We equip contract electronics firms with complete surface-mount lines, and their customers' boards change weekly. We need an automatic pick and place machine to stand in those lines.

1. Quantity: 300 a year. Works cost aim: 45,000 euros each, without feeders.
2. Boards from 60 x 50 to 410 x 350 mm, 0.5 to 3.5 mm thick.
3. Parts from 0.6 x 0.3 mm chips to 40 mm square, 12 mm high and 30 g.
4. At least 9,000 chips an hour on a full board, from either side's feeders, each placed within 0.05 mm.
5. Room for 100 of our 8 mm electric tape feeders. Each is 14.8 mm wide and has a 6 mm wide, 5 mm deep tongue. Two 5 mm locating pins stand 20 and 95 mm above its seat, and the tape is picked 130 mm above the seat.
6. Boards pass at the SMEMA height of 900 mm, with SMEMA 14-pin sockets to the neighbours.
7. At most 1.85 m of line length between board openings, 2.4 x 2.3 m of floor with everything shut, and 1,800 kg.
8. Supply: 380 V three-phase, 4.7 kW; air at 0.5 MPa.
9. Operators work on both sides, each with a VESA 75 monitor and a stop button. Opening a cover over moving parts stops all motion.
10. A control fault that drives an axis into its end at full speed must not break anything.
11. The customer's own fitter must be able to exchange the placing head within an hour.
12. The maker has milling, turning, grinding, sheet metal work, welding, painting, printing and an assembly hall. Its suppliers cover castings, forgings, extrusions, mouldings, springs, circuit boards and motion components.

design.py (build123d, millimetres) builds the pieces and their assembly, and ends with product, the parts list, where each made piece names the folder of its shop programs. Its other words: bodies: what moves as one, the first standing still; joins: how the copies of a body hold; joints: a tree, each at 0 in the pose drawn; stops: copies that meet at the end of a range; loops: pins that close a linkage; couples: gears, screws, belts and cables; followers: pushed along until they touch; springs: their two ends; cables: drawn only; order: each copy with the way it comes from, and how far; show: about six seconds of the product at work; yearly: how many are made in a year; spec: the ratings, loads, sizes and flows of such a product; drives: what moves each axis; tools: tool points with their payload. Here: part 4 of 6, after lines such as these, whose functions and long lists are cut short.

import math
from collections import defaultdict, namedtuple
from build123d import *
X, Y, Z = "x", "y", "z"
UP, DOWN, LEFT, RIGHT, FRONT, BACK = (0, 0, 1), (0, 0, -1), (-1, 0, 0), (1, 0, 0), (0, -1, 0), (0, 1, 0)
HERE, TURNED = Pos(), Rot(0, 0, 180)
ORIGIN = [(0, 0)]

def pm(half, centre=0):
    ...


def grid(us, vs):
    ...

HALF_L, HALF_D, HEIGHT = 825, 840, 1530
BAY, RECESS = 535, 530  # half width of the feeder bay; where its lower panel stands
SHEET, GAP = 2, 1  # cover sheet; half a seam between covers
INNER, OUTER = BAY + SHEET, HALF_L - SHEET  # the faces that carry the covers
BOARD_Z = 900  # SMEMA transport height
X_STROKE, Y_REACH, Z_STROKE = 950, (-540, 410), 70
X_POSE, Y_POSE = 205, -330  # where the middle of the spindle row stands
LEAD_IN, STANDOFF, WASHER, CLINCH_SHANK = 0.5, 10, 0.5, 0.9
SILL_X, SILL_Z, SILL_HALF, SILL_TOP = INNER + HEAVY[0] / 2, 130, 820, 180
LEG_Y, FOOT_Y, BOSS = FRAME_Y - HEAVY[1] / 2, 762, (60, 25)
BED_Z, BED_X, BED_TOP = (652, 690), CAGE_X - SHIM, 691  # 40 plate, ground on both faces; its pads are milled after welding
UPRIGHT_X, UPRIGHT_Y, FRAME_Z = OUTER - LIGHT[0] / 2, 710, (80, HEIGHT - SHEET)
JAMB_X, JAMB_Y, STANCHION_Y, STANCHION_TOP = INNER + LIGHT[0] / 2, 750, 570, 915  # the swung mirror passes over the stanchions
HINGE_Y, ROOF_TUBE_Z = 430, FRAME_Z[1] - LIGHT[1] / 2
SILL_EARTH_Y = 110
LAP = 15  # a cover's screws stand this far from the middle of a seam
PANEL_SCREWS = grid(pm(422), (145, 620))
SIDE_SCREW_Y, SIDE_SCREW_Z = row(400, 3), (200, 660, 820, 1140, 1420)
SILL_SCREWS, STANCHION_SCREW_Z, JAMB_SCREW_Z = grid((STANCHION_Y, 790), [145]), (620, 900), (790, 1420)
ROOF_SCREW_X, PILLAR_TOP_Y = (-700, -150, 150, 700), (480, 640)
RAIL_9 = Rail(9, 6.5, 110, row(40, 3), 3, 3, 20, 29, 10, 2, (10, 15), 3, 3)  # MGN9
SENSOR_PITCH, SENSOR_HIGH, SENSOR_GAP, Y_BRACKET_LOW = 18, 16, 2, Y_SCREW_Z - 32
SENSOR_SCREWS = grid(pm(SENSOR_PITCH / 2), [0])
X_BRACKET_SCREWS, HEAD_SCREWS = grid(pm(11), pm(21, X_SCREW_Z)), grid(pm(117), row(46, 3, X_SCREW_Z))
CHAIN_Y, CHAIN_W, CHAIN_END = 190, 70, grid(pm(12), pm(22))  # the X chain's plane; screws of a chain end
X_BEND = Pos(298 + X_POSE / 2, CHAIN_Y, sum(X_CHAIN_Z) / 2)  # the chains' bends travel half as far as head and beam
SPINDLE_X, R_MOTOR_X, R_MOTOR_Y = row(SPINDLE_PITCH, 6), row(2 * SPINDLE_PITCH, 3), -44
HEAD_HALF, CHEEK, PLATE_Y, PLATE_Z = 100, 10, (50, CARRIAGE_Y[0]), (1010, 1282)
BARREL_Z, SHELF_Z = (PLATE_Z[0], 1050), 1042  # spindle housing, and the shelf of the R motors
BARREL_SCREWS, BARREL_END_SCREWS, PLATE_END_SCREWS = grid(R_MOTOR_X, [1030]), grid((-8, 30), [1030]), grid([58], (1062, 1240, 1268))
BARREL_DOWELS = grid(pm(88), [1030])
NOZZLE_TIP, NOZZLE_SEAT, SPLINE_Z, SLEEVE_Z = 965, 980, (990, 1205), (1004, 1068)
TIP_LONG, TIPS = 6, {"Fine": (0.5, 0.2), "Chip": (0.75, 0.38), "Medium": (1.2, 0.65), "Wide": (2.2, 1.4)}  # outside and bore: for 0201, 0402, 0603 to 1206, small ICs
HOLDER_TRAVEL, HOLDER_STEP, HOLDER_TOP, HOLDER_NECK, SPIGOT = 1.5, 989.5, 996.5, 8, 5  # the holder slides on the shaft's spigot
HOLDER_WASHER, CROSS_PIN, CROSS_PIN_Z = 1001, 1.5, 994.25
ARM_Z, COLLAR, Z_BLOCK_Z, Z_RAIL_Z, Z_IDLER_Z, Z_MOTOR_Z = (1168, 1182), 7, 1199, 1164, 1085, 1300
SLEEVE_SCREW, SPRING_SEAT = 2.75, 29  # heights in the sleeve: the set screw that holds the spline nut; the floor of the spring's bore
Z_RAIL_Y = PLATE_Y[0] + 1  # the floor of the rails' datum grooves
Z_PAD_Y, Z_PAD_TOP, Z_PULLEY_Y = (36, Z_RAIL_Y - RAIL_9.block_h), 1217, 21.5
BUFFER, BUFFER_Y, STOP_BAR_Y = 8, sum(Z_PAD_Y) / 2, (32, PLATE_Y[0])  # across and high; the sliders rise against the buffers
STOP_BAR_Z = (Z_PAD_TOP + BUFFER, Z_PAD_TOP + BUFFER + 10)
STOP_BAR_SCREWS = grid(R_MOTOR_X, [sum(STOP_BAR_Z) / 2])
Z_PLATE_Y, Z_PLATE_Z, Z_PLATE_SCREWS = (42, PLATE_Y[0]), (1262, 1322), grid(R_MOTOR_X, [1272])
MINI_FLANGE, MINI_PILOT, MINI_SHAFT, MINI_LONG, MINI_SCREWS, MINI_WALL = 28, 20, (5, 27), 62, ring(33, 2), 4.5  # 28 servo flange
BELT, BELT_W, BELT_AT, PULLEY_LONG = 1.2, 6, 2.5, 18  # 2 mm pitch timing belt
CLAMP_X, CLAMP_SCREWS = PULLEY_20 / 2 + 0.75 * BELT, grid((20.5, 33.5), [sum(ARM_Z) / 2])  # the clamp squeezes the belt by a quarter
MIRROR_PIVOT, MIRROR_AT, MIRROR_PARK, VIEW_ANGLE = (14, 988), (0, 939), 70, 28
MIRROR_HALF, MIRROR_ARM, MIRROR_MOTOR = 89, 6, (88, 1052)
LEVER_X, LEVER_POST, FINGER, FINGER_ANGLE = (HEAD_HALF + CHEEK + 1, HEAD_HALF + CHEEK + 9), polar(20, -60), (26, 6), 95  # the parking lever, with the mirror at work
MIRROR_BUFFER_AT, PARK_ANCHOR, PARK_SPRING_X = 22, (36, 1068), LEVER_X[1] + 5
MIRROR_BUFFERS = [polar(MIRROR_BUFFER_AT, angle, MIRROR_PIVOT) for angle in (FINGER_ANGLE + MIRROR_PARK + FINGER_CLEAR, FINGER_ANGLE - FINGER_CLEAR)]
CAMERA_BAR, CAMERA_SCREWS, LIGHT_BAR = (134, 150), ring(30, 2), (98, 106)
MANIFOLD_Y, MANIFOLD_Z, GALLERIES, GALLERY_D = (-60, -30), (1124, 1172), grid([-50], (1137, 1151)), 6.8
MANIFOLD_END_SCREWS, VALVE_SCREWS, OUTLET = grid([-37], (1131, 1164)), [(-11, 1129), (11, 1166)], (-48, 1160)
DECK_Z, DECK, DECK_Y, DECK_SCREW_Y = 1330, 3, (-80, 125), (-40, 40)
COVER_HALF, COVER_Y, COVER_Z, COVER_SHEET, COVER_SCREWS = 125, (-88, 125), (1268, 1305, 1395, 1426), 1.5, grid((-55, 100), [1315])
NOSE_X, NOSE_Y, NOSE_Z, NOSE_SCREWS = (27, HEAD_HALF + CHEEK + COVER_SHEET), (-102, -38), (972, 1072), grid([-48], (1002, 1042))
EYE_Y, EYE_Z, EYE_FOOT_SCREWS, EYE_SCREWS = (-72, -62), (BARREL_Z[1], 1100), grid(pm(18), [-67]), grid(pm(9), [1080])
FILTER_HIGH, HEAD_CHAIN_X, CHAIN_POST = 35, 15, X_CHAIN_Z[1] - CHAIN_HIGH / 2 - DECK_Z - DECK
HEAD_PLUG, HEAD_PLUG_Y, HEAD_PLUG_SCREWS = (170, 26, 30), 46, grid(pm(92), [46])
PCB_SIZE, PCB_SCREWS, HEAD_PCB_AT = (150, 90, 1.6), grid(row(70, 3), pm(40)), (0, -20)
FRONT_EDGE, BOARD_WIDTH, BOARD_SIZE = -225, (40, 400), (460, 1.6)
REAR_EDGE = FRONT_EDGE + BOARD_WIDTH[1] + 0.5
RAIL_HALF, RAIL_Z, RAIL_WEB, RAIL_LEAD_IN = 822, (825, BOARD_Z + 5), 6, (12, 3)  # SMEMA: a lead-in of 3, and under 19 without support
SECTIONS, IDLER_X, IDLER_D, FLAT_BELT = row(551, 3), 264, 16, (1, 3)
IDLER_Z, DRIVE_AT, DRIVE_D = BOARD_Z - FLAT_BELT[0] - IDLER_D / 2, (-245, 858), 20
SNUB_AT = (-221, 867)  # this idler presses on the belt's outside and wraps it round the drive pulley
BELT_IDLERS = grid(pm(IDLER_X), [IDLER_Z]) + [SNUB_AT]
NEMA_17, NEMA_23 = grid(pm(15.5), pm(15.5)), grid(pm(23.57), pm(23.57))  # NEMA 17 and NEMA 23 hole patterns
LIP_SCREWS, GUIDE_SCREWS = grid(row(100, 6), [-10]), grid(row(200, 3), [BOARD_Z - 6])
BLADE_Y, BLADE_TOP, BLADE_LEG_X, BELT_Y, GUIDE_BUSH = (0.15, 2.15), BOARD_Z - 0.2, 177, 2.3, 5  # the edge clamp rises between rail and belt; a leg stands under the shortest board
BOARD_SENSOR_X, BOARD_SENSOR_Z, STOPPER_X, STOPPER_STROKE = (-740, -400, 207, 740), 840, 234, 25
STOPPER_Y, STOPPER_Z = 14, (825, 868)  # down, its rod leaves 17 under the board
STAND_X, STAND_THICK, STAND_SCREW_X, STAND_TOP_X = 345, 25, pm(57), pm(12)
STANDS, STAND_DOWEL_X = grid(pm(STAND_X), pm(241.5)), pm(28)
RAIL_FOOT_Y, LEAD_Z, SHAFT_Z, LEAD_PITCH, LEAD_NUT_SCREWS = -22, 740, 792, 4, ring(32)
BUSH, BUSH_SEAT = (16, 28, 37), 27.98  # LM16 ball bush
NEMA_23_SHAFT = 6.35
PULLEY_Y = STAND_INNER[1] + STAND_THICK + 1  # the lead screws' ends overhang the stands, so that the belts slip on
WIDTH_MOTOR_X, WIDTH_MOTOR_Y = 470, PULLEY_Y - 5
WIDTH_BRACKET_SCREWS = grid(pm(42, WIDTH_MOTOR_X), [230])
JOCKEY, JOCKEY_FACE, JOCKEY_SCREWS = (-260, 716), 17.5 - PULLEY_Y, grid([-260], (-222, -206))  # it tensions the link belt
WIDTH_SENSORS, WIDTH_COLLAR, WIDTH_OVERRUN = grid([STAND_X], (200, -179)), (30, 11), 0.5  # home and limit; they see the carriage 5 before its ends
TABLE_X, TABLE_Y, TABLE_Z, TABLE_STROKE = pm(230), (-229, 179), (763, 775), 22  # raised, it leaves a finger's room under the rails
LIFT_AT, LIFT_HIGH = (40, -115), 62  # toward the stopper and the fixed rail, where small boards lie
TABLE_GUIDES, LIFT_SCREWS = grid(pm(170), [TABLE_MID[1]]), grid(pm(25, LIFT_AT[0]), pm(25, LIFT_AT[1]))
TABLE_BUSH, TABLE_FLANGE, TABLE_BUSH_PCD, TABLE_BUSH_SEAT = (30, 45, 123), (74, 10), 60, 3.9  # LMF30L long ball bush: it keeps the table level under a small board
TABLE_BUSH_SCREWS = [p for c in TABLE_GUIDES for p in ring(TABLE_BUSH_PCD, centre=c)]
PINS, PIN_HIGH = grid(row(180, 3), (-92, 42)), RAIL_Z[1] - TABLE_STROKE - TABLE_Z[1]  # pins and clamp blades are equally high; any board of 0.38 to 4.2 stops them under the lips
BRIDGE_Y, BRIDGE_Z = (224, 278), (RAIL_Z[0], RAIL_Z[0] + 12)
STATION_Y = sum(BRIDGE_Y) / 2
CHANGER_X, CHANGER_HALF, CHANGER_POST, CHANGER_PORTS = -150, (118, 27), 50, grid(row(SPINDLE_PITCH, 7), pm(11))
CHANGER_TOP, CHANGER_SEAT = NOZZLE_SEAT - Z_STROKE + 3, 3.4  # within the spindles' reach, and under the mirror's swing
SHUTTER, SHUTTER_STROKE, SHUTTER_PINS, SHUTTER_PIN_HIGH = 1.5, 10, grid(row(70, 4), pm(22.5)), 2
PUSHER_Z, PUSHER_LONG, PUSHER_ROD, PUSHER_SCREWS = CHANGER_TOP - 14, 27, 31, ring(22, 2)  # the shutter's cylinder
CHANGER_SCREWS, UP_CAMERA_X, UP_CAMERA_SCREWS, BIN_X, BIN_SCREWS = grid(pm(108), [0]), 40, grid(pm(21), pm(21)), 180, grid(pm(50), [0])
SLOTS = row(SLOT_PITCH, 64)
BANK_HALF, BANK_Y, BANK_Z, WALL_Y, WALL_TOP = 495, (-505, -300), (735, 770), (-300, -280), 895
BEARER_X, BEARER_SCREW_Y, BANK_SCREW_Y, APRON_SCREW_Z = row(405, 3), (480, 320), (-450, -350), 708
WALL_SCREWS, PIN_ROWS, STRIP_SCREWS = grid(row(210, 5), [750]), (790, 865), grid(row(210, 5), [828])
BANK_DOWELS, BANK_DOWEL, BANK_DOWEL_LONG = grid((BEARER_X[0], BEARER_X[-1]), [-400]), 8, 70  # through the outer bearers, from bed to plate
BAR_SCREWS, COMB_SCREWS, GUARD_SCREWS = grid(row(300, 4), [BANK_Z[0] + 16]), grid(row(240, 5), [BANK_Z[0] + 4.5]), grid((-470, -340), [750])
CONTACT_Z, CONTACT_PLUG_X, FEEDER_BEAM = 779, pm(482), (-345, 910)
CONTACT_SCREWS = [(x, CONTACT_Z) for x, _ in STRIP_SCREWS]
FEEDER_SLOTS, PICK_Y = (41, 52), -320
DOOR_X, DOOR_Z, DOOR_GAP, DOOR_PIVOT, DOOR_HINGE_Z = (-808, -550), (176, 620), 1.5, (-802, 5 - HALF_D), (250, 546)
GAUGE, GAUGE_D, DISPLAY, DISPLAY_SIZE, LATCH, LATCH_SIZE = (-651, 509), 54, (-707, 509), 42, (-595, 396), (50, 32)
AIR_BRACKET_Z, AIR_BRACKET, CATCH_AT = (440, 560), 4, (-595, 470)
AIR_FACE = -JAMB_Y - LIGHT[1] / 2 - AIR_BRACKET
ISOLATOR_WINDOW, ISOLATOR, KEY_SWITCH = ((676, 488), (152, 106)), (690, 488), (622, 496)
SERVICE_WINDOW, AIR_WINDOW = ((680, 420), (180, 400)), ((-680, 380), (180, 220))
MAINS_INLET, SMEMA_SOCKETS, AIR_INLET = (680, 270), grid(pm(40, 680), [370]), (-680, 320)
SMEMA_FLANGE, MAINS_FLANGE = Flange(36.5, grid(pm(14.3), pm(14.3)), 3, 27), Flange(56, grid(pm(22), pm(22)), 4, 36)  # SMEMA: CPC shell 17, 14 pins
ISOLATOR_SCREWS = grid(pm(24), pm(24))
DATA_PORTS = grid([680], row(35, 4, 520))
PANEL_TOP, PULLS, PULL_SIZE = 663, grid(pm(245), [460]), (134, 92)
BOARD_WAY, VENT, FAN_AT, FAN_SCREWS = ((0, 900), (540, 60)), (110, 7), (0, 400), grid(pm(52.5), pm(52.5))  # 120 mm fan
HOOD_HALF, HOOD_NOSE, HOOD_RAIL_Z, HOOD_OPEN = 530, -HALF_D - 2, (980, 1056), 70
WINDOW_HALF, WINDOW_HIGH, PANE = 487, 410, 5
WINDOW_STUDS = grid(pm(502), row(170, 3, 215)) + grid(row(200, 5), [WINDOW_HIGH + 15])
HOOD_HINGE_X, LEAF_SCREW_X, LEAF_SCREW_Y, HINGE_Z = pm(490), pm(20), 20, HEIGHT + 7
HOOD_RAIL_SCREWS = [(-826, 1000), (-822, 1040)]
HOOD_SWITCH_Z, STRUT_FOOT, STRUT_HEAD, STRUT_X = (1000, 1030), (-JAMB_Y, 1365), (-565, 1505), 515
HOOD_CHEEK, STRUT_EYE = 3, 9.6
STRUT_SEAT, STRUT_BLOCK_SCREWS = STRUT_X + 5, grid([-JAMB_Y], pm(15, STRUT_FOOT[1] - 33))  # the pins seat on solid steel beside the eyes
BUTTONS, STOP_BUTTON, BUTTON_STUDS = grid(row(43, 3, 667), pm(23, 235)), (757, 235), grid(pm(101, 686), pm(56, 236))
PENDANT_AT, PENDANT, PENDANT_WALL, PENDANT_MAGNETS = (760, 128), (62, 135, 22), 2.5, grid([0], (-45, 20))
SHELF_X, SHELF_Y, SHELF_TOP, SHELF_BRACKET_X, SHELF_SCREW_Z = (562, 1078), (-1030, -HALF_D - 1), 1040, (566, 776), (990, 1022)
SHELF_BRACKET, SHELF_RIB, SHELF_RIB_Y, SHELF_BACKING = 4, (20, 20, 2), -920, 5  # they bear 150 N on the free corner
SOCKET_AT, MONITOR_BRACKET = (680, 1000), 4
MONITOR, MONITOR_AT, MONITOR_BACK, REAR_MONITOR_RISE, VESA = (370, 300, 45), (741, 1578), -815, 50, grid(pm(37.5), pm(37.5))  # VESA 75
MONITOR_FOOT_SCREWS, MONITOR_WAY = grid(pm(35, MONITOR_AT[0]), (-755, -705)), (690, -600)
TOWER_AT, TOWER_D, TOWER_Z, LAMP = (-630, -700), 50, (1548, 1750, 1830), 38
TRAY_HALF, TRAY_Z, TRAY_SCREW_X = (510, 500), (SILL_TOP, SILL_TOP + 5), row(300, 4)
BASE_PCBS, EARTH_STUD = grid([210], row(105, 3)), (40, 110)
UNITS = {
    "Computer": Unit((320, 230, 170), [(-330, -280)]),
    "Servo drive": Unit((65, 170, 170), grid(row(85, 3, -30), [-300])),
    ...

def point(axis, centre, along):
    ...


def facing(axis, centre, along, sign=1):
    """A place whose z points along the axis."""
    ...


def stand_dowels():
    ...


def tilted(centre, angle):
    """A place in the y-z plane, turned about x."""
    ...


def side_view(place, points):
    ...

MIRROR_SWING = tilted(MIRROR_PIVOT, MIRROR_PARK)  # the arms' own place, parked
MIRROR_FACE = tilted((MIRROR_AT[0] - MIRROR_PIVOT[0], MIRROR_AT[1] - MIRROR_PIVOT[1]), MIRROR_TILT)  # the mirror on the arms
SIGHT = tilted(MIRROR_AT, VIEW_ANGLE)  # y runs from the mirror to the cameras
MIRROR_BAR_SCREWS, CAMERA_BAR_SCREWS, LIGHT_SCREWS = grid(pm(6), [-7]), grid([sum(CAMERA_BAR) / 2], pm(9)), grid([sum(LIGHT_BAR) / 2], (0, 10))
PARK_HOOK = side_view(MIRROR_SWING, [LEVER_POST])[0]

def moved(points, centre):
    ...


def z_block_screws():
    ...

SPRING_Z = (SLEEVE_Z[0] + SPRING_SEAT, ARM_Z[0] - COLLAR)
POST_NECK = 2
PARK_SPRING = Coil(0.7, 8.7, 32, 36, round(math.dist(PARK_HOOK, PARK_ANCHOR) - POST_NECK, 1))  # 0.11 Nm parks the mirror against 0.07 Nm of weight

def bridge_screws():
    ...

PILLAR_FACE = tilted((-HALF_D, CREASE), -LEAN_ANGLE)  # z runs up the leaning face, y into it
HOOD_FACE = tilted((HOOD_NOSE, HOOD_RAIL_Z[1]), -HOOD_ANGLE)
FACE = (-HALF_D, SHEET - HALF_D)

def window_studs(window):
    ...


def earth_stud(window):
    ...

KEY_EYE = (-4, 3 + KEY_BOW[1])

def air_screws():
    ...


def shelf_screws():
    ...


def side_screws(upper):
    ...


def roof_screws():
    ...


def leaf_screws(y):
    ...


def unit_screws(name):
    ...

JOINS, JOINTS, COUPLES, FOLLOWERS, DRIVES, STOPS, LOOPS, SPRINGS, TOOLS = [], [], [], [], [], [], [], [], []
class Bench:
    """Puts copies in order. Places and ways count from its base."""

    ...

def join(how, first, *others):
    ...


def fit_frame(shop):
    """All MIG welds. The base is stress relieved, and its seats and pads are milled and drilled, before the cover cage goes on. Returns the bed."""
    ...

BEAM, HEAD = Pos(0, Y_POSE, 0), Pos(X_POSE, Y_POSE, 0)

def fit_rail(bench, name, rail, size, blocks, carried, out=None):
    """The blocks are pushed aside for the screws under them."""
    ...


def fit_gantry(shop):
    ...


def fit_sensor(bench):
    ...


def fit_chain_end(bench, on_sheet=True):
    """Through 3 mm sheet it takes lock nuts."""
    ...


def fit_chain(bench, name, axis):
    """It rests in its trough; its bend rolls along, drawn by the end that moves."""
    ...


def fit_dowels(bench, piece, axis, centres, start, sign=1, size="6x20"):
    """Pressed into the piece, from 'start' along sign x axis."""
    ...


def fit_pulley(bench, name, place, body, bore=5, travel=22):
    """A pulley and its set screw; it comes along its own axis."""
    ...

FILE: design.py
def fit_mini_servo(bench, place, body):
    """The motor's flange lies at the place."""
    seat = bench.at(place)
    motor = seat.unit(["Head motor", ("Head motor shaft", body)], way=DOWN, travel=30)
    seat.several("Washer M3", [Pos(x, y, MINI_WALL) for x, y in MINI_SCREWS], UP, 8)
    seat.screws("M3x10", Z, MINI_SCREWS, MINI_WALL + WASHER)
    seat.joint(body, "hinge", bench.body, (0, 0, 0), UP)
    return motor


def fit_io_board(bench, sheet):
    """On clinched standoffs; the bench's z = 0 is the underside of the sheet."""
    join("press", sheet, *bench.several("Standoff M3", [Pos(x, y, 0) for x, y in PCB_SCREWS], DOWN, 12))
    bench.put("IO board", Pos(0, 0, STANDOFF), travel=20)
    bench.screws("M3x6", Z, PCB_SCREWS, STANDOFF + PCB_SIZE[2])

def fit_head(shop):
    head = shop.aside(HEAD, "head")
    housing = head.put("Spindle housing")
    rims = []
    for n, x in enumerate(SPINDLE_X, 1):
        axis, sleeve = head.at(Pos(x, 0, 0)), f"sleeve {n}"
        rings = [axis.bearing("6803", Pos(0, 0, z), way, sleeve, "head") for z, way in ((BARREL_Z[0], DOWN), (BARREL_Z[1] - 5, UP))]
        join("glue", housing, *[outer for _, outer in rings])  # retaining compound
        join("glue", axis.put("Spline sleeve", Pos(0, 0, SLEEVE_Z[0]) * Rot(0, 0, 90), DOWN, 70, sleeve), *[inner for inner, _ in rings])
        rims.append(fit_pulley(axis, "Sleeve pulley", Pos(0, 0, BARREL_Z[1]) * Rot(0, 0, -90), sleeve, 17))
        axis.joint(sleeve, "hinge", "head", (0, 0, BARREL_Z[1]), UP)
    for k, x in enumerate(R_MOTOR_X):
        rotor = f"R motor {k + 1}"
        motor = fit_mini_servo(head, Pos(x, R_MOTOR_Y, SHELF_Z), rotor)
        pinion = fit_pulley(head, "Pulley 20T", Pos(x, R_MOTOR_Y, BARREL_Z[1]) * Rot(0, 0, -90), rotor)
        belt = head.put("R belt", Pos(x, 0, BARREL_Z[1] + BELT_AT), None)
        first, second = 2 * k + 1, 2 * k + 2
        COUPLES.append({"follows": rotor, "drive": f"sleeve {first}", "between": [pinion, rims[first - 1]], "belt": belt})
        COUPLES.append({"follows": f"sleeve {second}", "drive": f"sleeve {first}", "between": [rims[second - 1], rims[first - 1]], "belt": belt})
        DRIVES.append({"joint": f"sleeve {first}", "by": motor, "rated": 0.2, "peak": 0.6, "speed": 3600})
    fit_dowels(head, housing, Y, BARREL_DOWELS, PLATE_Y[0] - 10)
    head.put("Head plate", way=BACK)
    head.screws("M5x20", Y, BARREL_SCREWS, PLATE_Y[0] + 10)
    head.put("Z motor plate", way=FRONT)
    head.screws("M4x16", Y, Z_PLATE_SCREWS, Z_PLATE_Y[0], -1)
    bar = head.aside()
    bar.put("Stop bar")
    buffers = bar.several("Buffer", [facing(Z, (x, BUFFER_Y), STOP_BAR_Z[0], -1) for x in SPINDLE_X], DOWN, 10)
    head.fit("stop bar", bar, FRONT)
    head.screws("M4x25", Y, STOP_BAR_SCREWS, STOP_BAR_Y[0], -1)
    for n, x in enumerate(SPINDLE_X, 1):
        axis, slider, spindle, rotor, idler = head.at(Pos(x, 0, 0)), f"Z {n}", f"spindle {n}", f"Z motor {n}", f"Z idler {n}"
        fit_rail(axis.at(facing(Y, (0, Z_RAIL_Z), Z_RAIL_Y, -1) * Rot(0, 0, 90)), "Z", RAIL_9, "M3x10", [Z_BLOCK_Z - Z_RAIL_Z], slider)
        _, wheel = axis.unit(["Z idler stud", ("Z idler", idler)], facing(Y, (0, Z_IDLER_Z), PLATE_Y[0], -1), FRONT, 12)
        motor = fit_mini_servo(axis, facing(Y, (0, Z_MOTOR_Z), PLATE_Y[0], -1), rotor)
        pulley = fit_pulley(axis, "Pulley 20T", facing(Y, (0, Z_MOTOR_Z), Z_PULLEY_Y) * Rot(0, 0, -90), rotor, travel=-22)
        turning = axis.at(body=spindle)
        spring = turning.put("Return spring", Pos(0, 0, SPRING_Z[0]), UP, 40)
        car = axis.aside(body=slider)
        arm = car.put("Z slider")
        rings = [car.bearing("686", Pos(0, 0, z), way, spindle, slider) for z, way in ((ARM_Z[0], DOWN), (ARM_Z[1] - 5, UP))]
        join("press", arm, *[outer for _, outer in rings])
        axis.fit(slider, car, FRONT)
        axis.at(body=slider).screws("M3x8", Y, z_block_screws(), Z_PAD_Y[0], -1)
        belt = axis.put("Z belt", facing(Y, (0, 0), Z_PULLEY_Y + BELT_AT + BELT_W, -1), None)
        axis.put("Belt clamp", way=RIGHT, travel=10, body=slider)
        axis.at(body=slider).screws("M2x6", X, CLAMP_SCREWS, CLAMP_X + 2)
        lower = Pos(0, 0, ARM_Z[0]) * Rot(180, 0, 0) * Rot(0, 0, 90)
        turning.put("Spindle collar", lower, FRONT, 20)
        shaft, nut = axis.unit([("Spline shaft", spindle), ("Spline nut", f"sleeve {n}", Pos(0, 0, SLEEVE_Z[0]))], way=DOWN, travel=210)
        axis.at(body=f"sleeve {n}").screws("M3x4", Y, [(0, SLEEVE_Z[0] + SLEEVE_SCREW)], 11, kind="Set screw")
        join("glue", shaft, *[inner for inner, _ in rings])  # retaining compound
        upper = Pos(0, 0, ARM_Z[1]) * Rot(0, 0, -90)
        turning.put("Spindle collar", upper, UP, 26)
        for collar in (lower, upper):
            turning.at(collar).screws("M3x3", X, [(0, 4)], 6, kind="Set screw")
        join("press", shaft, turning.put("Swivel", Pos(0, 0, SPLINE_Z[1]), UP, 14))  # its collet grips the shaft; its upper half stands still with the tube
        turning.put("Washer M5", Pos(0, 0, HOLDER_WASHER), DOWN, 16)
        cushion = turning.put("Holder spring", Pos(0, 0, HOLDER_TOP), DOWN, 16)
        sprung = axis.at(body=f"holder {n}")
        holder = sprung.put("Nozzle holder", Pos(0, 0, NOZZLE_SEAT) * Rot(0, 0, 90), DOWN, 16)
        pin = turning.put("Dowel 1.5x8", facing(Y, (0, CROSS_PIN_Z), -HOLDER_NECK / 2), FRONT, 12)
        join("press", shaft, pin)
        nozzle = fit_nozzle(sprung, Pos(0, 0, NOZZLE_SEAT), DOWN, f"nozzle {n}", "Chip")
        join("press", holder, nozzle[1])  # only the O-ring, squeezed by a fifth, grips in the holder; the changer pulls it out
        axis.joint(slider, "slide", "head", (0, Z_RAIL_Y, Z_BLOCK_Z), DOWN, range=[0, Z_STROKE])
        axis.joint(spindle, "hinge", slider, (0, 0, ARM_Z[0]), UP)
        axis.joint(sprung.body, "slide", spindle, (0, 0, CROSS_PIN_Z), UP, range=[0, HOLDER_TRAVEL])
        STOPS.append({"joint": slider, "at": 0, "between": [arm, buffers[n - 1]]})
        STOPS.extend({"joint": sprung.body, "at": at, "between": [holder, pin]} for at in (0, HOLDER_TRAVEL))
        SPRINGS.append({"copy": cushion, "from": [sprung.body, axis.spot((0, 0, HOLDER_TOP))], "to": [spindle, axis.spot((0, 0, HOLDER_WASHER))]})
        axis.joint(idler, "hinge", "head", (0, PLATE_Y[0], Z_IDLER_Z), FRONT)
        COUPLES.append({"follows": spindle, "drive": f"sleeve {n}", "ratio": 1, "between": [shaft, nut]})
        COUPLES.append({"follows": rotor, "drive": slider, "ratio": -9, "between": [pulley, arm], "belt": belt})  # the slider is no wheel: it is clamped to the belt, 40 a turn
        COUPLES.append({"follows": idler, "drive": rotor, "between": [wheel, pulley], "belt": belt})
        SPRINGS.append({"copy": spring, "from": [f"sleeve {n}", axis.spot((0, 0, SPRING_Z[0]))], "to": [spindle, axis.spot((0, 0, SPRING_Z[1]))]})
        DRIVES.append({"joint": slider, "by": motor, "rated": 15, "peak": 45, "speed": 1000})
        TOOLS.append({"on": nozzle[-1], "at": axis.spot((0, 0, NOZZLE_TIP)), "payload_kg": 0.03})  # with the large nozzle, fetched from the changer
    fit_optics(head)
    eye = head.aside()
    eye.put("Fiducial bracket")
    eye.put("Fiducial camera", way=FRONT)
    eye.screws("M3x16", Y, EYE_SCREWS, EYE_Y[1])
    head.fit("fiducial camera", eye, FRONT)
    head.screws("M3x16", Z, EYE_FOOT_SCREWS, SHELF_Z, -1)
    for side, flip in ((1, HERE), (-1, Rot(0, 180, 0))):
        head.put("Front housing", Pos(0, 0, sum(NOSE_Z) / 2) * flip, FRONT)
        head.buttons("M3x8", X, NOSE_SCREWS, side * NOSE_X[1], side)
    deck = head.aside()
    fit_io_board(deck.at(Pos(*HEAD_PCB_AT, DECK_Z)), deck.put("Head deck"))
    deck.put("Head connector", Pos(0, 0, DECK_Z + DECK))
    deck.screws("M3x6", Z, HEAD_PLUG_SCREWS, DECK_Z + DECK + 3)
    end = deck.at(Pos(HEAD_CHAIN_X, CHAIN_Y, DECK_Z + DECK))
    end.several("Chain post", [Pos(x, y, 0) for x, y in CHAIN_END])
    end.buttons("M5x12", Z, CHAIN_END, -DECK, -1)
    fit_chain_end(end.at(Pos(0, 0, CHAIN_POST)), False)
    head.fit("deck", deck)
    head.screws("M4x10", Z, grid(pm(HEAD_HALF + CHEEK / 2), DECK_SCREW_Y), DECK_Z + DECK)
    shop.fit("head", head, [(0, -130, 0), (0, -20, 40), (0, -600, 0)])
    head = shop.at(HEAD, "head")
    for side in (-1, 1):
        head.screws("M6x30", Y, [c for c in HEAD_SCREWS if c[0] * side > 0], PLATE_Y[0], -1, then=(side * 200, -600, 0))
    fit_chain(shop.at(BEAM * X_BEND, "beam"), "X chain", "head")
    cover = head.aside()
    join("weld", cover.put("Head cover"), cover.put("Head cover face", way=FRONT))
    head.fit("head cover", cover, FRONT, 260)
    for side in (-1, 1):
        head.buttons("M3x6", X, COVER_SCREWS, side * COVER_HALF, side)


def fit_nozzle(bench, place, way, name, size):
    """Returns its body, its O-ring and, but for the large cup, its tip."""
    aside = bench.aside(place)
    parts = [aside.put("Nozzle" if size in TIPS else "Large nozzle"), aside.put("Nozzle ring", Pos(0, 0, 4.25), UP, 6)]
    if size in TIPS:
        parts.append(aside.put(f"{size} tip", Pos(0, 0, NOZZLE_TIP - NOZZLE_SEAT), DOWN, 6))
        join("glue", parts[0], parts[-1])
    bench.fit(name, aside, way, 20)
    return parts


def fit_optics(head):
    """Mirror, cameras and valves, held between the two cheeks."""
    def cheek(name, side):
        aside = head.aside()
        plate = aside.put(name)
        inner, outer = aside.bearing("686", facing(X, MIRROR_PIVOT, side * HEAD_HALF, side), (-side, 0, 0), "mirror", "head")
        join("press", plate, outer)
        motor = fit_mini_servo(aside, facing(X, MIRROR_MOTOR, -HEAD_HALF, -1) * Rot(0, 0, 90), "mirror motor") if side < 0 else None
        head.fit(name, aside, (side, 0, 0), 90)
        head.screws("M4x16", X, BARREL_END_SCREWS + PLATE_END_SCREWS, side * (HEAD_HALF + CHEEK), side)
        return inner, motor

    swing = head.aside(MIRROR_SWING, "mirror")
    join("glue", swing.put("Mirror bar", MIRROR_FACE), swing.at(MIRROR_FACE).put("Mirror"))
    shafts = []
    for side in (-1, 1):
        arm = swing.put("Mirror arm", Pos(side * MIRROR_HALF - MIRROR_ARM * (side < 0), 0, 0), (side, 0, 0))
        swing.screws("M3x12", X, side_view(MIRROR_FACE, MIRROR_BAR_SCREWS), side * (MIRROR_HALF + MIRROR_ARM), side)
        shafts.append(swing.put("Mirror shaft", facing(X, (0, 0), side * MIRROR_HALF, side), (side, 0, 0)))
        join("press", arm, shafts[-1])
    head.fit("mirror", swing, DOWN)
    cameras = head.aside(SIGHT)
    cameras.put("Camera bar")
    cameras.several("Head camera", [Pos(x, CAMERA_BAR[1], 0) for x in SPINDLE_X], BACK)
    cameras.screws("M3x20", Y, [p for x in SPINDLE_X for p in moved(CAMERA_SCREWS, (x, 0))], CAMERA_BAR[0], -1)
    cameras.put("Camera cover")
    cameras.buttons("M3x6", Z, grid(pm(60), [sum(CAMERA_BAR) / 2]), 16 + COVER_SHEET)
    head.fit("cameras", cameras, BACK, 120)
    head.at(SIGHT).put("Light bar", way=[(0, -12, 0), (0, 0, -60)])
    valves = head.aside()
    valves.put("Manifold")
    for x in SPINDLE_X:
        valves.unit(["Valve", "Valve coil"], Pos(x, MANIFOLD_Y[0], 0), FRONT, 20)
    valves.screws("M3x16", Y, [p for x in SPINDLE_X for p in moved(VALVE_SCREWS, (x, 0))], MANIFOLD_Y[0] - 11, -1)
    valves.several("Vacuum filter", [Pos(x, OUTLET[0], MANIFOLD_Z[1]) for x in SPINDLE_X], UP, 10)
    head.fit("valves", valves, FRONT)
    (left, motor), (right, _) = cheek("Left head cheek", -1), cheek("Right head cheek", 1)
    join("press", shafts[0], left)
    join("press", shafts[1], right)
    for side, name in ((-1, "Gallery plug"), (1, "Supply fitting")):
        head.screws("M4x16", X, MANIFOLD_END_SCREWS + side_view(SIGHT, CAMERA_BAR_SCREWS), side * (HEAD_HALF + CHEEK), side)
        head.screws("M3x16", X, side_view(SIGHT, LIGHT_SCREWS), side * (HEAD_HALF + CHEEK), side)
        head.several(name, [facing(X, c, side * HEAD_HALF, side) for c in GALLERIES], (side, 0, 0), 20)
    outside = -HEAD_HALF - CHEEK - 0.5
    wheel = fit_pulley(head, "Mirror pulley", facing(X, MIRROR_PIVOT, outside, -1) * Rot(0, 0, 90), "mirror", 6)
    pinion = fit_pulley(head, "Pulley 20T", facing(X, MIRROR_MOTOR, outside, -1), "mirror motor")
    belt = head.put("Mirror belt", facing(X, (0, 0), outside - BELT_AT - BELT_W), None)
    buffers = head.several("Buffer", [facing(X, c, HEAD_HALF + CHEEK) for c in MIRROR_BUFFERS], RIGHT, 10)
    head.put("Spring anchor", facing(X, PARK_ANCHOR, HEAD_HALF + CHEEK), RIGHT, 10)
    parked = head.at(MIRROR_SWING, "mirror")
    hub = parked.at(facing(X, (0, 0), LEVER_X[0]) * Rot(0, 0, FINGER_ANGLE))
    lever = hub.put("Park lever", travel=20)
    hub.screws("M3x4", Y, [(0, (LEVER_X[1] - LEVER_X[0]) / 2)], 7, kind="Set screw")
    parked.put("Lever post", facing(X, LEVER_POST, LEVER_X[1]), RIGHT, 10)
    pull = head.at(Pos(PARK_SPRING_X, 0, 0) * tilted(PARK_HOOK, -math.degrees(math.atan2(PARK_ANCHOR[0] - PARK_HOOK[0], PARK_ANCHOR[1] - PARK_HOOK[1]))) * Pos(0, 0, POST_NECK / 2))
    SPRINGS.append({"copy": pull.put("Park spring", way=BACK, travel=20), "from": ["mirror", pull.spot((0, 0, 0))], "to": ["head", pull.spot((0, 0, PARK_SPRING.fitted))]})
    STOPS.extend({"joint": "mirror", "at": at, "between": [lever, buffer]} for at, buffer in zip((0, MIRROR_PARK), buffers))
    head.joint("mirror", "hinge", "head", (0, *MIRROR_PIVOT), LEFT, range=[0, MIRROR_PARK])
    COUPLES.append({"follows": "mirror motor", "drive": "mirror", "between": [pinion, wheel], "belt": belt})
    DRIVES.append({"joint": "mirror", "by": motor, "rated": 0.3, "peak": 0.9, "speed": 2400})


def fit_conveyor_rail(bench, side, table):
    """One rail with its three belts and its edge clamp."""
    rail, belts, lips = bench.aside(), [], []
    rail.put("Conveyor rail")
    bushes = [rail.several("Guide bush", [facing(Y, c, 0) for c in moved(GUIDE_SCREWS, (centre, 0))], BACK, 10) for centre in SECTIONS]
    clamp = f"{side} clamp"
    blade = rail.put("Clamp blade", way=BACK, travel=10, body=clamp)
    rail.joint(clamp, "slide", bench.body, (0, sum(BLADE_Y) / 2, GUIDE_SCREWS[0][1]), UP, range=[0, round(RAIL_Z[1] - BLADE_TOP, 1)])
    FOLLOWERS.append({"joint": clamp, "between": [blade, table], "toward": -1})
    for n, centre in enumerate(SECTIONS, 1):
        section, drive = rail.at(Pos(centre, 0, 0)), f"{side} belt {n}"
        motor = section.unit(["Belt motor", ("Belt motor shaft", drive)], facing(Y, DRIVE_AT, -RAIL_WEB), FRONT, 40)
        section.screws("M3x10", Y, moved(NEMA_17, DRIVE_AT), 0, kind="Sunk screw")
        wheel = fit_pulley(section, "Belt pulley", facing(Y, DRIVE_AT, 0), drive)
        idlers = [section.unit(["Belt idler stud", ("Belt idler", f"{drive} idler {k}")], facing(Y, c, 0), BACK, 10)[1] for k, c in enumerate(BELT_IDLERS, 1)]
        section.put("Belt guide", way=BACK, travel=10)
        section.screws("M3x10", Y, GUIDE_SCREWS, BELT_Y + FLAT_BELT[1], kind="Sunk screw")
        belts.append(section.put("Board belt", facing(Y, (0, 0), BELT_Y + FLAT_BELT[1], -1), None))
        lips.append(section.put("Board lip", Pos(0, 0, RAIL_Z[1])))
        section.buttons("M3x8", Z, LIP_SCREWS, RAIL_Z[1] + 2)
        section.joint(drive, "hinge", bench.body, (DRIVE_AT[0], 0, DRIVE_AT[1]), BACK if side == "front" else FRONT)
        for k, (c, idler) in enumerate(zip(BELT_IDLERS, idlers), 1):
            section.joint(f"{drive} idler {k}", "hinge", bench.body, point(Y, c, 0), BACK if side == "front" else FRONT)
            COUPLES.append({"follows": f"{drive} idler {k}", "drive": drive, "between": [idler, wheel], "belt": belts[-1], **({"crossed": True} if c == SNUB_AT else {})})
        DRIVES.append({"joint": drive, "by": motor, "rated": 0.45, "peak": 0.45, "speed": 2700})
    STOPS.extend([{"joint": clamp, "at": 0, "between": [blade, bushes[1][1]]}, {"joint": clamp, "at": round(RAIL_Z[1] - BLADE_TOP, 1), "between": [blade, lips[1]]}])
    if side == "front":
        rail.several("Board sensor", [Pos(x, 0, BOARD_SENSOR_Z) for x in BOARD_SENSOR_X], BACK, 20)
        cylinder = rail.unit(["Stopper cylinder", ("Stopper rod", "stopper", Pos(0, STOPPER_Y, 0))], Pos(STOPPER_X, 0, 0), BACK, 20)
        rail.screws("M3x10", Y, grid([x + dx for x in BOARD_SENSOR_X + (STOPPER_X,) for dx in pm(SENSOR_PITCH / 2)], [BOARD_SENSOR_Z]), 4)
        rail.joint("stopper", "slide", "frame", (STOPPER_X, STOPPER_Y, STOPPER_Z[1]), UP, range=[0, STOPPER_STROKE])
        DRIVES.append({"joint": "stopper", "by": cylinder, "rated": 39, "peak": 55, "speed": 100})
    bench.fit(f"{side} rail", rail, UP, 20)
    bench.screws("M5x16", Z, [(s * STAND_X + x, RAIL_FOOT_Y) for s in (-1, 1) for x in STAND_TOP_X], RAIL_Z[0] + 8)


def fit_conveyor(shop, bed_plate):
    bed = shop.at(Pos(0, 0, BED_Z[1]))
    cylinder = bed.unit(["Lift cylinder", ("Lift rod", "table")], Pos(*LIFT_AT, 0))
    bed.screws("M6x60", Z, LIFT_SCREWS, LIFT_HIGH - 12)
    bed.several("Flanged bush", [Pos(x, y, 0) for x, y in TABLE_GUIDES], UP, TABLE_BUSH[2])
    bed.screws("M6x16", Z, TABLE_BUSH_SCREWS, TABLE_BUSH_SEAT)
    table = shop.at(body="table")
    table.several("Table rod", [Pos(x, y, 0) for x, y in TABLE_GUIDES], UP, 160)
    plate = table.put("Pin table")
    table.screws("M10x25", Z, TABLE_GUIDES, TABLE_Z[1], kind="Sunk screw")
    table.screws("M8x25", Z, [LIFT_AT], TABLE_Z[1], kind="Sunk screw")
    shop.joint("table", "slide", "frame", (*LIFT_AT, TABLE_Z[0]), UP, range=[0, TABLE_STROKE])
    DRIVES.append({"joint": "table", "by": cylinder, "rated": 590, "peak": 980, "speed": 75})
    for x, y in WIDTH_SENSORS:
        fit_sensor(bed.at(Pos(x, y, 0)))
    fit_dowels(shop, bed_plate, Z, stand_dowels(), BED_Z[1] - 10)
    wheels = {}
    for x, name in ((-STAND_X, "left lead screw"), (STAND_X, "right lead screw")):
        lane = shop.aside(Pos(x, 0, 0))
        screw, nut = lane.unit([("Lead screw", name), ("Lead nut", "width", Pos(0, REAR_EDGE + 30, 0))], Pos(0, 0, LEAD_Z))
        carriage = lane.put("Rail carriage", Pos(0, REAR_EDGE, 0), FRONT, 480, "width")
        lane.at(body="width").screws("M4x14", Y, moved(LEAD_NUT_SCREWS, (0, LEAD_Z)), REAR_EDGE + 36)
        join("press", carriage, lane.put("Ball bush", facing(Y, (0, SHAFT_Z), REAR_EDGE), BACK, 40, "width"))
        shaft = lane.put("Width shaft", facing(Y, (0, SHAFT_Z), 0), BACK, 480)
        for face, sign in ((REAR_EDGE + BUSH[2] + WIDTH_OVERRUN, 1), (REAR_EDGE - BOARD_WIDTH[1] + BOARD_WIDTH[0] - WIDTH_OVERRUN, -1)):
            join("clamp", shaft, lane.put("Stop collar 16", facing(Y, (0, SHAFT_Z), face, sign), (0, sign, 0), 80))
        for y, turn in zip((STANDS[0][1], STANDS[1][1]), (HERE, TURNED)):
            end = lane.aside(Pos(0, y, 0) * turn)
            stand = end.put("Conveyor stand")
            inner, outer = end.bearing("6000", facing(Y, (0, LEAD_Z), STAND_THICK / 2, -1), BACK, name, "frame")
            join("press", stand, outer)
            join("press", screw, inner)  # the journals are ground k5
            lane.fit(f"stand {x} {y}", end, FRONT if y < 0 else BACK, 60)
        wheels[name] = fit_pulley(lane, "Lead pulley", facing(Y, (0, LEAD_Z), -PULLEY_Y, -1), name, 8)
        if x > 0:
            wheels["driven"] = fit_pulley(lane, "Lead pulley", facing(Y, (0, LEAD_Z), PULLEY_Y), name, 8)
        shop.fit(name, lane)
        lane.joint(name, "hinge", "frame", (0, 0, LEAD_Z), BACK)
        COUPLES.append({"follows": name, "drive": "width", "ratio": -360 / LEAD_PITCH, "between": [screw, nut], "unit": True})  # the link belt turns the left screw from the right one
    shop.screws("M8x30", Z, [(x + dx, y) for x, y in STANDS for dx in STAND_SCREW_X], BED_Z[1] + 20)
    jockey = shop.aside()
    jockey.put("Jockey bracket")
    _, wheel = jockey.unit(["Z idler stud", ("Z idler", "jockey")], facing(Y, JOCKEY, JOCKEY_FACE, -1), FRONT, 12)
    jockey.put("Lock nut M4", facing(Y, JOCKEY, JOCKEY_FACE + 3), BACK, 10)
    shop.fit("jockey", jockey)
    shop.screws("M6x12", Z, JOCKEY_SCREWS, BED_Z[1] + 3)
    shop.joint("jockey", "hinge", "frame", (JOCKEY[0], JOCKEY_FACE, JOCKEY[1]), BACK)
    COUPLES.append({"follows": "jockey", "drive": "right lead screw", "between": [wheel, wheels["right lead screw"]], "belt": shop.put("Link belt", facing(Y, (0, 0), -PULLEY_Y - BELT_AT, -1), None)})
    drive = shop.aside()
    drive.put("Width motor bracket")
    motor = drive.unit(["Width motor", ("Width motor shaft", "width motor")], facing(Y, (WIDTH_MOTOR_X, LEAD_Z), WIDTH_MOTOR_Y) * TURNED, FRONT, 30)
    drive.screws("M4x8", Y, moved(NEMA_23, (WIDTH_MOTOR_X, LEAD_Z)), WIDTH_MOTOR_Y + 3)
    pinion = fit_pulley(drive, "Width pulley", facing(Y, (WIDTH_MOTOR_X, LEAD_Z), PULLEY_Y), "width motor", NEMA_23_SHAFT)
    shop.fit("width motor", drive)
    shop.screws("M6x12", Z, WIDTH_BRACKET_SCREWS, BED_Z[1] + 3)
    belt = shop.put("Width belt", facing(Y, (0, 0), PULLEY_Y + BELT_AT + BELT_W, -1), None)
    shop.joint("width motor", "hinge", "frame", (WIDTH_MOTOR_X, WIDTH_MOTOR_Y, LEAD_Z), BACK)
    shop.joint("width", "slide", "frame", (0, REAR_EDGE, SHAFT_Z), FRONT, range=[0, BOARD_WIDTH[1] - BOARD_WIDTH[0]])
    COUPLES.append({"follows": "width motor", "drive": "right lead screw", "between": [pinion, wheels["driven"]], "belt": belt})
    DRIVES.append({"joint": "width", "by": motor, "rated": 440, "peak": 440, "speed": 30})  # its current is set to 0.4 Nm, so the open belts pull under 75 N
    fit_conveyor_rail(shop.at(Pos(0, FRONT_EDGE, 0)), "front", plate)
    fit_conveyor_rail(shop.at(Pos(0, REAR_EDGE, 0) * TURNED, "width"), "rear", plate)
    join("magnet", plate, *table.several("Support pin", [Pos(x, y, TABLE_Z[1]) for x, y in PINS]))
    lane = shop.at(Pos(SECTIONS[0], (FRONT_EDGE + REAR_EDGE) / 2, BOARD_Z))
    lane.put("Work board", way=LEFT, travel=600, body="board")
    lane.joint("board", "slide", "front clamp", (0, 0, 0), RIGHT, range=[0, SECTIONS[-1] - SECTIONS[0]], loose=True)  # the belts carry it by friction, and it rises with the clamps
    stations = shop.aside()
    stations.put("Station bridge")
    top = stations.at(Pos(0, STATION_Y, 0))
    top.put("Fixed camera", Pos(UP_CAMERA_X, 0, BRIDGE_Z[1]), UP, 90)
    top.screws("M4x20", Z, moved(UP_CAMERA_SCREWS, (UP_CAMERA_X, 0)), BRIDGE_Z[0], -1)
    top.put("Reject bin", Pos(BIN_X, 0, BRIDGE_Z[1]))
    top.buttons("M4x8", Z, moved(BIN_SCREWS, (BIN_X, 0)), BRIDGE_Z[1] + 1)
    changer = top.at(Pos(CHANGER_X, 0, 0))
    changer.several("Changer post", [Pos(x, y, BRIDGE_Z[1]) for x, y in CHANGER_SCREWS])
    rack = changer.put("Nozzle changer")
    changer.screws("M5x80", Z, CHANGER_SCREWS, CHANGER_TOP - 6)
    pusher = changer.at(facing(X, (0, PUSHER_Z), -CHANGER_HALF[0], -1))
    cylinder = pusher.unit(["Shutter cylinder", ("Shutter rod", "shutter")], travel=20)
    changer.screws("M3x30", X, moved(PUSHER_SCREWS, (0, PUSHER_Z)), 3.5 - PUSHER_LONG - CHANGER_HALF[0], -1)
    changer.put("Shutter", body="shutter")
    pusher.at(body="shutter").screws("M3x6", Z, ORIGIN, PUSHER_ROD + SHUTTER)
    changer.several("Shutter pin", [Pos(x, y, CHANGER_TOP) for x, y in SHUTTER_PINS], UP, 10)
    pusher.joint("shutter", "slide", "frame", (0, 0, PUSHER_LONG), UP, range=[0, SHUTTER_STROKE])
    DRIVES.append({"joint": "shutter", "by": cylinder, "rated": 42, "peak": 56, "speed": 100})
    for n, ((x, y), size) in enumerate(zip(CHANGER_PORTS[::2] + CHANGER_PORTS[-1:], [s for s in ("Fine", "Medium", "Wide", "Large") for _ in range(2)]), 1):
        join("rests", rack, fit_nozzle(changer, Pos(x, y, CHANGER_TOP - CHANGER_SEAT + 3), UP, f"spare nozzle {n}", size)[0])
    shop.fit("stations", stations, UP, 100)
    shop.screws("M5x20", Z, bridge_screws(), BRIDGE_Z[1])


def fit_feeder_base(side, name, bed_plate):
    fit_dowels(side, bed_plate, Z, BANK_DOWELS, BED_Z[1] - 12, size=f"{BANK_DOWEL}x{BANK_DOWEL_LONG}")
    side.several("Feeder bearer", [Pos(x, 0, 0) for x in BEARER_X])
    side.screws("M8x40", Z, [(x, -y) for x, y in grid(BEARER_X, BEARER_SCREW_Y)], BED_Z[1] + 28)
    bank = side.aside()
    bank.put("Feeder plate")
    bank.put("Feeder wall", way=BACK)
    bank.screws("M6x25", Y, WALL_SCREWS, WALL_Y[1] - 7)
    bank.put("Wear strip", way=FRONT, travel=20)
    bank.put("Contact rail", way=FRONT, travel=30)
    bank.screws("M3x8", Y, STRIP_SCREWS + CONTACT_SCREWS, WALL_Y[0] - 2, -1, "Sunk screw")
    bank.put("Clamp bar", way=FRONT)
    bank.screws("M5x25", Y, BAR_SCREWS, BANK_Y[0] - 14, -1)
    comb = bank.put("Clamp comb", way=FRONT)
    bank.buttons("M3x8", Y, COMB_SCREWS, BANK_Y[0] - 23, -1)
    for hand in (1, -1):
        bank.put("Feeder guard", Pos(hand * BANK_HALF - 8 * (hand < 0), 0, 0), (hand, 0, 0))
        bank.screws("M5x16", X, GUARD_SCREWS, hand * (BANK_HALF + 8), hand)
        bank.put("Feeder beam sensor", facing(X, FEEDER_BEAM, hand * BANK_HALF, -hand), (-hand, 0, 0), 20)
        bank.screws("M3x10", X, moved(SENSOR_SCREWS, FEEDER_BEAM), hand * (BANK_HALF - 4), -hand)
    side.fit(name, bank, [(0, 0, 16), (0, -600, 0)])
    side.screws("M6x30", Z, grid(BEARER_X, BANK_SCREW_Y), BANK_Z[0] + 20)
    return comb


def fit_feeders(shop, comb):
    for slot, size in zip(FEEDER_SLOTS, ("Small", "Large")):
        feeder, _ = shop.unit([f"{size} feeder", f"{size} reel holder"], Pos(SLOTS[slot], 0, 0), FRONT, 600)
        join("snap", comb, feeder)


def fit_panel_unit(bench, parts, centre, face, thick=SHEET):
    """A unit through a panel whose face looks to -y, and its ring nut behind."""
    bench.unit(parts, facing(Y, centre, face, -1), FRONT, 80)
    bench.put("Panel nut", facing(Y, centre, face + thick), BACK, 80)


def fit_studs(bench, sheet, centres, face, name="Grey stud"):
    """They lie flush, and are painted with the sheet; an earth stud and its pad stay bare."""
    join("press", sheet, *bench.several(name, [facing(Y, c, face) for c in centres], FRONT, 15))


def fit_nuts(bench, centres, seat, name="Nut M4"):
    bench.several(name, [facing(Y, c, seat) for c in centres], BACK, 12)


def fit_lower_pillar(side, hand, name, plate=None, window=None, units=()):
    cover = side.aside()
    sheet = cover.put(name)
    if plate:
        fit_studs(cover, sheet, window_studs(window), FACE[0], "White stud")
        inner = cover.aside()
        inset = inner.put(plate)
        if plate != "Air plate":  # each plate that carries mains has its own earth stud
            earth = inner.at(facing(Y, earth_stud(window), FACE[1] + SHEET) * TURNED)
            fit_studs(inner, inset, [earth_stud(window)], FACE[1], "Earth stud")
            for piece, high in (("Toothed washer M4", 0), ("Earth lug M4", WASHER), ("Lock nut M4", WASHER + 1)):
                earth.put(piece, Pos(0, 0, high), UP, 14)
        cover.fit(plate, inner, BACK, 20)
        fit_nuts(cover, window_studs(window), FACE[1] + SHEET)
        for parts, centre in units:
            fit_panel_unit(cover, parts, centre, FACE[1])
        if plate == "Isolator plate":
            cover.buttons("M4x8", Y, moved(ISOLATOR_SCREWS, ISOLATOR), FACE[1] + SHEET)
        if plate == "Service plate":
            cover.put("Mains inlet", facing(Y, MAINS_INLET, FACE[1], -1), FRONT)
            cover.buttons("M4x12", Y, moved(MAINS_FLANGE.screws, MAINS_INLET), FACE[1] - 3, -1)
            fit_nuts(cover, moved(MAINS_FLANGE.screws, MAINS_INLET), FACE[1] + SHEET, "Lock nut M4")
            cover.several("Line socket", [facing(Y, c, FACE[1], -1) for c in SMEMA_SOCKETS], FRONT)
            cover.buttons("M3x6", Y, [p for c in SMEMA_SOCKETS for p in moved(SMEMA_FLANGE.screws, c)], FACE[1] - 3, -1)
            join("snap", inset, *cover.several("Data port", [facing(Y, c, FACE[1], -1) for c in DATA_PORTS], FRONT, 20))
    else:
        hinges = [cover.unit(["Door hinge", ("Door hinge leaf", "door")], Pos(*DOOR_PIVOT, z), BACK) for z in DOOR_HINGE_Z]
        door = cover.put("Door", way=FRONT, body="door")
        join("weld", sheet, *[fixed for fixed, _ in hinges])
        join("weld", door, *[leaf for _, leaf in hinges])
        join("snap", door, cover.put("Door pull", facing(Y, LATCH, FACE[0], -1), FRONT, 20, "door"))
        cover.joint("door", "hinge", "frame", (*DOOR_PIVOT, DOOR_HINGE_Z[0]), DOWN, range=[0, 88], holds_by="hand")  # shut, the magnetic catch holds it
    side.fit(name, cover, FRONT, 330)
    side.buttons("M5x10", X, [(-y, z) for y, z in SILL_SCREWS + [(STANCHION_Y, STANCHION_SCREW_Z[0])]], hand * BAY, -hand)
    side.buttons("M5x10", X, grid([-UPRIGHT_Y - LAP], SIDE_SCREW_Z[:2]), hand * HALF_L, hand)

def fit_upper_pillar(side, hand, name, label):
    cover = side.aside()
    face = cover.put(name)
    cheeks = [cover.put("Inner cheek", Pos(hand * BAY - SHEET * (hand < 0), 0, 0), (-hand, 0, 0)), cover.put("Outer cheek", Pos(hand * OUTER - SHEET * (hand < 0), 0, 0), (hand, 0, 0))]
    join("weld", face, *cheeks)
    if name == "Console pillar":
        join("weld", cover.put("Shelf backing", way=BACK, travel=140), *cheeks)
        join("press", face, *cover.several("Clinch nut M4", [facing(Z, c, HEIGHT - SHEET, -1) for c in MONITOR_FOOT_SCREWS], DOWN, 10))
        join("snap", face, cover.put("Grommet", Pos(*MONITOR_WAY, HEIGHT), UP, 12))
        fit_panel_unit(cover, ["Console socket"], SOCKET_AT, FACE[0])
        panel = cover.aside(PILLAR_FACE)
        fit_studs(panel, panel.put("Button plate"), BUTTON_STUDS, -SHEET)
        for colour, centre in zip(("Yellow", "Red", "White", "Green", "Grey", "White"), BUTTONS):
            fit_panel_unit(panel, [f"{colour} button"], centre, -SHEET)
        fit_panel_unit(panel, ["Stop button", "Stop collar"], STOP_BUTTON, -SHEET)
        cover.at(PILLAR_FACE).fit(f"{label} buttons", panel, FRONT)
        fit_nuts(cover.at(PILLAR_FACE), BUTTON_STUDS, SHEET)
    if name == "Tower pillar":
        cover.unit(["Signal tower", *[(f"{colour} lamp", None, Pos(0, 0, TOWER_Z[2] - HEIGHT + k * LAMP)) for k, colour in enumerate(("Green", "Amber", "Red"))]], Pos(*TOWER_AT, HEIGHT))
        cover.put("Panel nut", facing(Z, TOWER_AT, HEIGHT - SHEET, -1), DOWN, 15)
    side.fit(f"{label} {name}", cover, FRONT, 420)
    side.buttons("M5x10", X, grid([-JAMB_Y], JAMB_SCREW_Z) + [(-STANCHION_Y, STANCHION_SCREW_Z[1])], hand * BAY, -hand)
    side.buttons("M5x10", X, grid([-UPRIGHT_Y - LAP], SIDE_SCREW_Z[2:]), hand * HALF_L, hand)
    side.buttons("M5x10", Z, grid((hand * JAMB_X, hand * UPRIGHT_X), [-y for y in PILLAR_TOP_Y]), HEIGHT)
    switch = side.put("Hood switch", Pos(hand * (BAY - 10), 0, 0), (-hand, 0, 0))
    side.screws("M4x30", X, grid([-JAMB_Y], HOOD_SWITCH_Z), hand * (BAY - 20), -hand)
    side.put("Strut block", Pos(hand * STRUT_SEAT, *STRUT_FOOT) * (HERE if hand > 0 else TURNED), (-hand, 0, 0), 30)
    side.screws("M5x25", X, STRUT_BLOCK_SCREWS, hand * STRUT_SEAT, -hand)
    return face, switch


def fit_hood(side, label, switch):
    name = f"{label} hood"
    hood = side.aside(body=name)
    skin = hood.put("Hood")
    for hand in (-1, 1):
        cheek = hood.aside()
        plate = cheek.put("Hood cheek", Pos(hand * HOOD_HALF - HOOD_CHEEK * (hand > 0), 0, 0))
        join("weld", plate, cheek.put("Strut boss", facing(X, STRUT_HEAD, hand * STRUT_SEAT, hand), (-hand, 0, 0)), skin)
        hood.fit(f"{name} cheek {hand}", cheek, (hand, 0, 0))
    join("press", skin, *hood.several("Clinch nut M4", [facing(Z, c, HEIGHT - SHEET, -1) for c in leaf_screws(-HINGE_Y - LEAF_SCREW_Y)], DOWN, 10))
    pane = hood.at(HOOD_FACE)
    fit_studs(pane, skin, WINDOW_STUDS, 0, "Window stud")
    pane.put("Window", way=BACK, travel=20)
    pane.several("Wide washer M4", [facing(Y, c, SHEET + PANE) for c in WINDOW_STUDS], BACK, 12)
    fit_nuts(pane, WINDOW_STUDS, SHEET + PANE + 1, "Lock nut M4")
    rail = hood.put("Hood rail", way=DOWN, travel=90)
    for hand in (-1, 1):
        hood.buttons("M5x12", X, HOOD_RAIL_SCREWS, hand * HOOD_HALF, hand)
    side.fit(name, hood, FRONT, 420)
    for x in HOOD_HINGE_X:
        side.unit(["Hood hinge", ("Hood hinge leaf", name)], Pos(x, -HINGE_Y, HINGE_Z))
    side.buttons("M4x10", Z, leaf_screws(LEAF_SCREW_Y - HINGE_Y), HEIGHT + 3)
    side.at(body=name).buttons("M4x8", Z, leaf_screws(-HINGE_Y - LEAF_SCREW_Y), HEIGHT + 3)
    slant = math.degrees(math.atan2(STRUT_HEAD[1] - STRUT_FOOT[1], STRUT_HEAD[0] - STRUT_FOOT[0]))
    for hand, which in ((-1, "left"), (1, "right")):
        tube, rod = f"{label} {which} strut", f"{label} {which} strut rod"
        strut = side.at(Pos(hand * STRUT_X, 0, 0) * tilted(STRUT_FOOT, slant))
        inward = (-hand, 0, 0)
        parts = strut.unit([("Gas spring", tube), ("Gas spring rod", rod)], way=inward, travel=30)
        for centre, body in ((STRUT_FOOT, "frame"), (STRUT_HEAD, name)):
            side.put("Strut pin", facing(X, centre, hand * STRUT_SEAT, -hand), inward, 30, body)
        strut.joint(tube, "hinge", "frame", (0, 0, 0), RIGHT)
        strut.joint(rod, "slide", tube, (0, 0, 0), BACK)
        LOOPS.append({"between": [rod, name], "at": side.spot((hand * STRUT_X, *STRUT_HEAD)), "axis": RIGHT})
    side.joint(name, "hinge", "frame", (0, -HINGE_Y, HINGE_Z), LEFT, range=[0, HOOD_OPEN], holds_by=parts)
    STOPS.append({"joint": name, "at": 0, "between": [rail, switch]})
    STOPS.append({"joint": name, "at": HOOD_OPEN, "between": parts})


def fit_console(side, label, rise):
    shelf = side.aside()
    board = shelf.put("Shelf")
    join("weld", board, shelf.put("Shelf rib", Pos(0, SHELF_RIB_Y, SHELF_TOP - SHEET - SHELF_RIB[1] / 2), DOWN), *shelf.several("Shelf bracket", [Pos(x, 0, 0) for x in SHELF_BRACKET_X], DOWN))
    side.fit(f"{label} shelf", shelf, FRONT)
    side.buttons("M5x12", Y, shelf_screws(), -HALF_D - SHELF_BRACKET, -1)
    join("rests", board, side.put("Keyboard", Pos(SHELF_X[0] + 172, -935, SHELF_TOP)), side.put("Mouse", Pos(985, -940, SHELF_TOP)))
    side.put("Monitor bracket")
    side.buttons("M4x10", Z, MONITOR_FOOT_SCREWS, HEIGHT + MONITOR_BRACKET)
    side.unit(["Monitor", "Screen"], Pos(MONITOR_AT[0], MONITOR_BACK, MONITOR_AT[1] + rise), FRONT)
    side.buttons("M4x10", Y, moved(VESA, (MONITOR_AT[0], MONITOR_AT[1] + 12 + rise)), MONITOR_BACK + MONITOR_BRACKET)


def fit_covers(shop):
    front, rear = shop, shop.at(TURNED)
    air = shop.aside()
    air.put("Air bracket")
    air.unit(["Regulator", *[(name, None, Pos(0, 0, AIR_FACE + HALF_D)) for name in ("Gauge dial", "Gauge needle")]], facing(Y, GAUGE, AIR_FACE, -1), FRONT)
    air.put("Pressure switch", facing(Y, DISPLAY, AIR_FACE, -1), FRONT)
    air.put("Door catch", facing(Y, CATCH_AT, AIR_FACE, -1), FRONT)
    air.buttons("M4x8", Y, air_screws(), AIR_FACE - 3, -1)
    shop.fit("air units", air, FRONT)
    shop.buttons("M5x10", Y, grid([-JAMB_X], AIR_BRACKET_Z), AIR_FACE, -1)
    fit_lower_pillar(front, -1, "Door pillar")
    fit_lower_pillar(front, 1, "Isolator pillar", "Isolator plate", ISOLATOR_WINDOW, [(["Isolator", "Isolator knob"], ISOLATOR), (["Key switch", "Key"], KEY_SWITCH)])
    shop.put("Key tag", facing(Y, (KEY_SWITCH[0], KEY_SWITCH[1] - 58), FACE[1] - KEY_EYE[1], -1), FRONT)
    fit_lower_pillar(rear, -1, "Air pillar", "Air plate", AIR_WINDOW, [(["Air inlet"], AIR_INLET)])
    fit_lower_pillar(rear, 1, "Service pillar", "Service plate", SERVICE_WINDOW)
    shop.put("Roof")
    shop.buttons("M5x10", Z, roof_screws(), HEIGHT)
    for side, label, left, rise in ((front, "front", "Tower pillar", 0), (rear, "rear", "Plain pillar", REAR_MONITOR_RISE)):
        panel = side.aside()
        sheet = panel.put("Lower panel")
        for centre in PULLS:
            join("snap", sheet, panel.unit(["Flush pull", "Pull flap"], facing(Y, centre, -RECESS, -1), FRONT, 30)[0])
        side.fit(f"{label} panel", panel, FRONT, 330)
        side.put("Apron", way=FRONT, travel=330)
        side.buttons("M5x10", Y, PANEL_SCREWS + grid(BEARER_X, [APRON_SCREW_Z]), -RECESS, -1)
        fit_upper_pillar(side, -1, left, label)
        face, switch = fit_upper_pillar(side, 1, "Console pillar", label)
        fit_hood(side, label, switch)
        fit_console(side, label, rise)
        if side is front:
            pendant = shop.aside(PILLAR_FACE * facing(Y, PENDANT_AT, 0, -1))
            case, magnets = pendant.put("Pendant case"), pendant.several("Magnet", [Pos(x, y, 0) for x, y in PENDANT_MAGNETS], DOWN, 6)
            join("glue", case, *magnets, pendant.put("Keypad", travel=30))
            shop.at(PILLAR_FACE).fit("pendant", pendant, FRONT)
            join("magnet", face, *magnets)
    for side in (front, rear):
        panel = side.aside()
        panel.put("Lower side panel")
        panel.put("Fan", facing(X, FAN_AT, OUTER, -1), LEFT)
        panel.buttons("M4x10", X, moved(FAN_SCREWS, FAN_AT), HALF_L)
        side.fit(f"side {'right' if side is front else 'left'}", panel, RIGHT)
        side.put("Upper side panel", way=RIGHT)
        side.buttons("M5x10", X, side_screws(False) + side_screws(True), HALF_L)


def fit_earth(bench):
    bench.put("Earth lug M5")
    bench.screws("M5x8", Z, ORIGIN, 1)


def fit_electrics(shop):
    tray = shop.aside()
    sheet = tray.put("Electrics tray")
    for x, y in BASE_PCBS:
        fit_io_board(tray.at(Pos(x, y, TRAY_Z[0])), sheet)
    for name, unit in UNITS.items():
        tray.several(name, [Pos(x, y, TRAY_Z[1]) for x, y in unit.places], UP, 20)
        tray.screws("M5x8", Z, [p for c in unit.places for p in moved(unit_screws(name), c)], TRAY_Z[1] + 3)
    fit_earth(tray.at(Pos(*EARTH_STUD, TRAY_Z[1])))
    shop.fit("electrics", tray, [(0, 0, 8), (0, -1400, 0)])
    for side in (-1, 1):
        shop.buttons("M5x10", Z, grid(TRAY_SCREW_X, [side * LEG_Y]), TRAY_Z[1], then=(0, side * 400, 0))
    for side in (HERE, TURNED):
        fit_earth(shop.at(side * Pos(SILL_X, SILL_EARTH_Y, SILL_TOP)))


SHOP = Bench()
BED_PLATE = fit_frame(SHOP)
fit_electrics(SHOP)
fit_conveyor(SHOP, BED_PLATE)
FRONT_COMB = fit_feeder_base(SHOP, "front feeder base", BED_PLATE)
fit_feeder_base(SHOP.at(TURNED), "rear feeder base", BED_PLATE)
fit_gantry(SHOP)
fit_head(SHOP)
fit_covers(SHOP)
fit_feeders(SHOP, FRONT_COMB)


def feed(sections):
    """The board and the six belts, so many sections on."""
    travel = sections * (SECTIONS[1] - SECTIONS[0])
    return {"board": travel, **{f"{side} belt {n}": round(360 * travel / math.pi / (DRIVE_D + FLAT_BELT[0])) for side in ("front", "rear") for n in (1, 2, 3)}}


def over(x, y, turn=0):
    """The first spindle over that place."""
    return {"head": x - SPINDLE_X[0] - X_POSE, "beam": y - Y_POSE, **{f"sleeve {n}": turn for n in (1, 3, 5)}}


def dip(level, *spindles):
    """Down to a thin part on that level, and up again."""
    return [{"move": {f"Z {n}": down for n in spindles}, "seconds": 0.2} for down in (NOZZLE_TIP - level - 0.3, 0)]
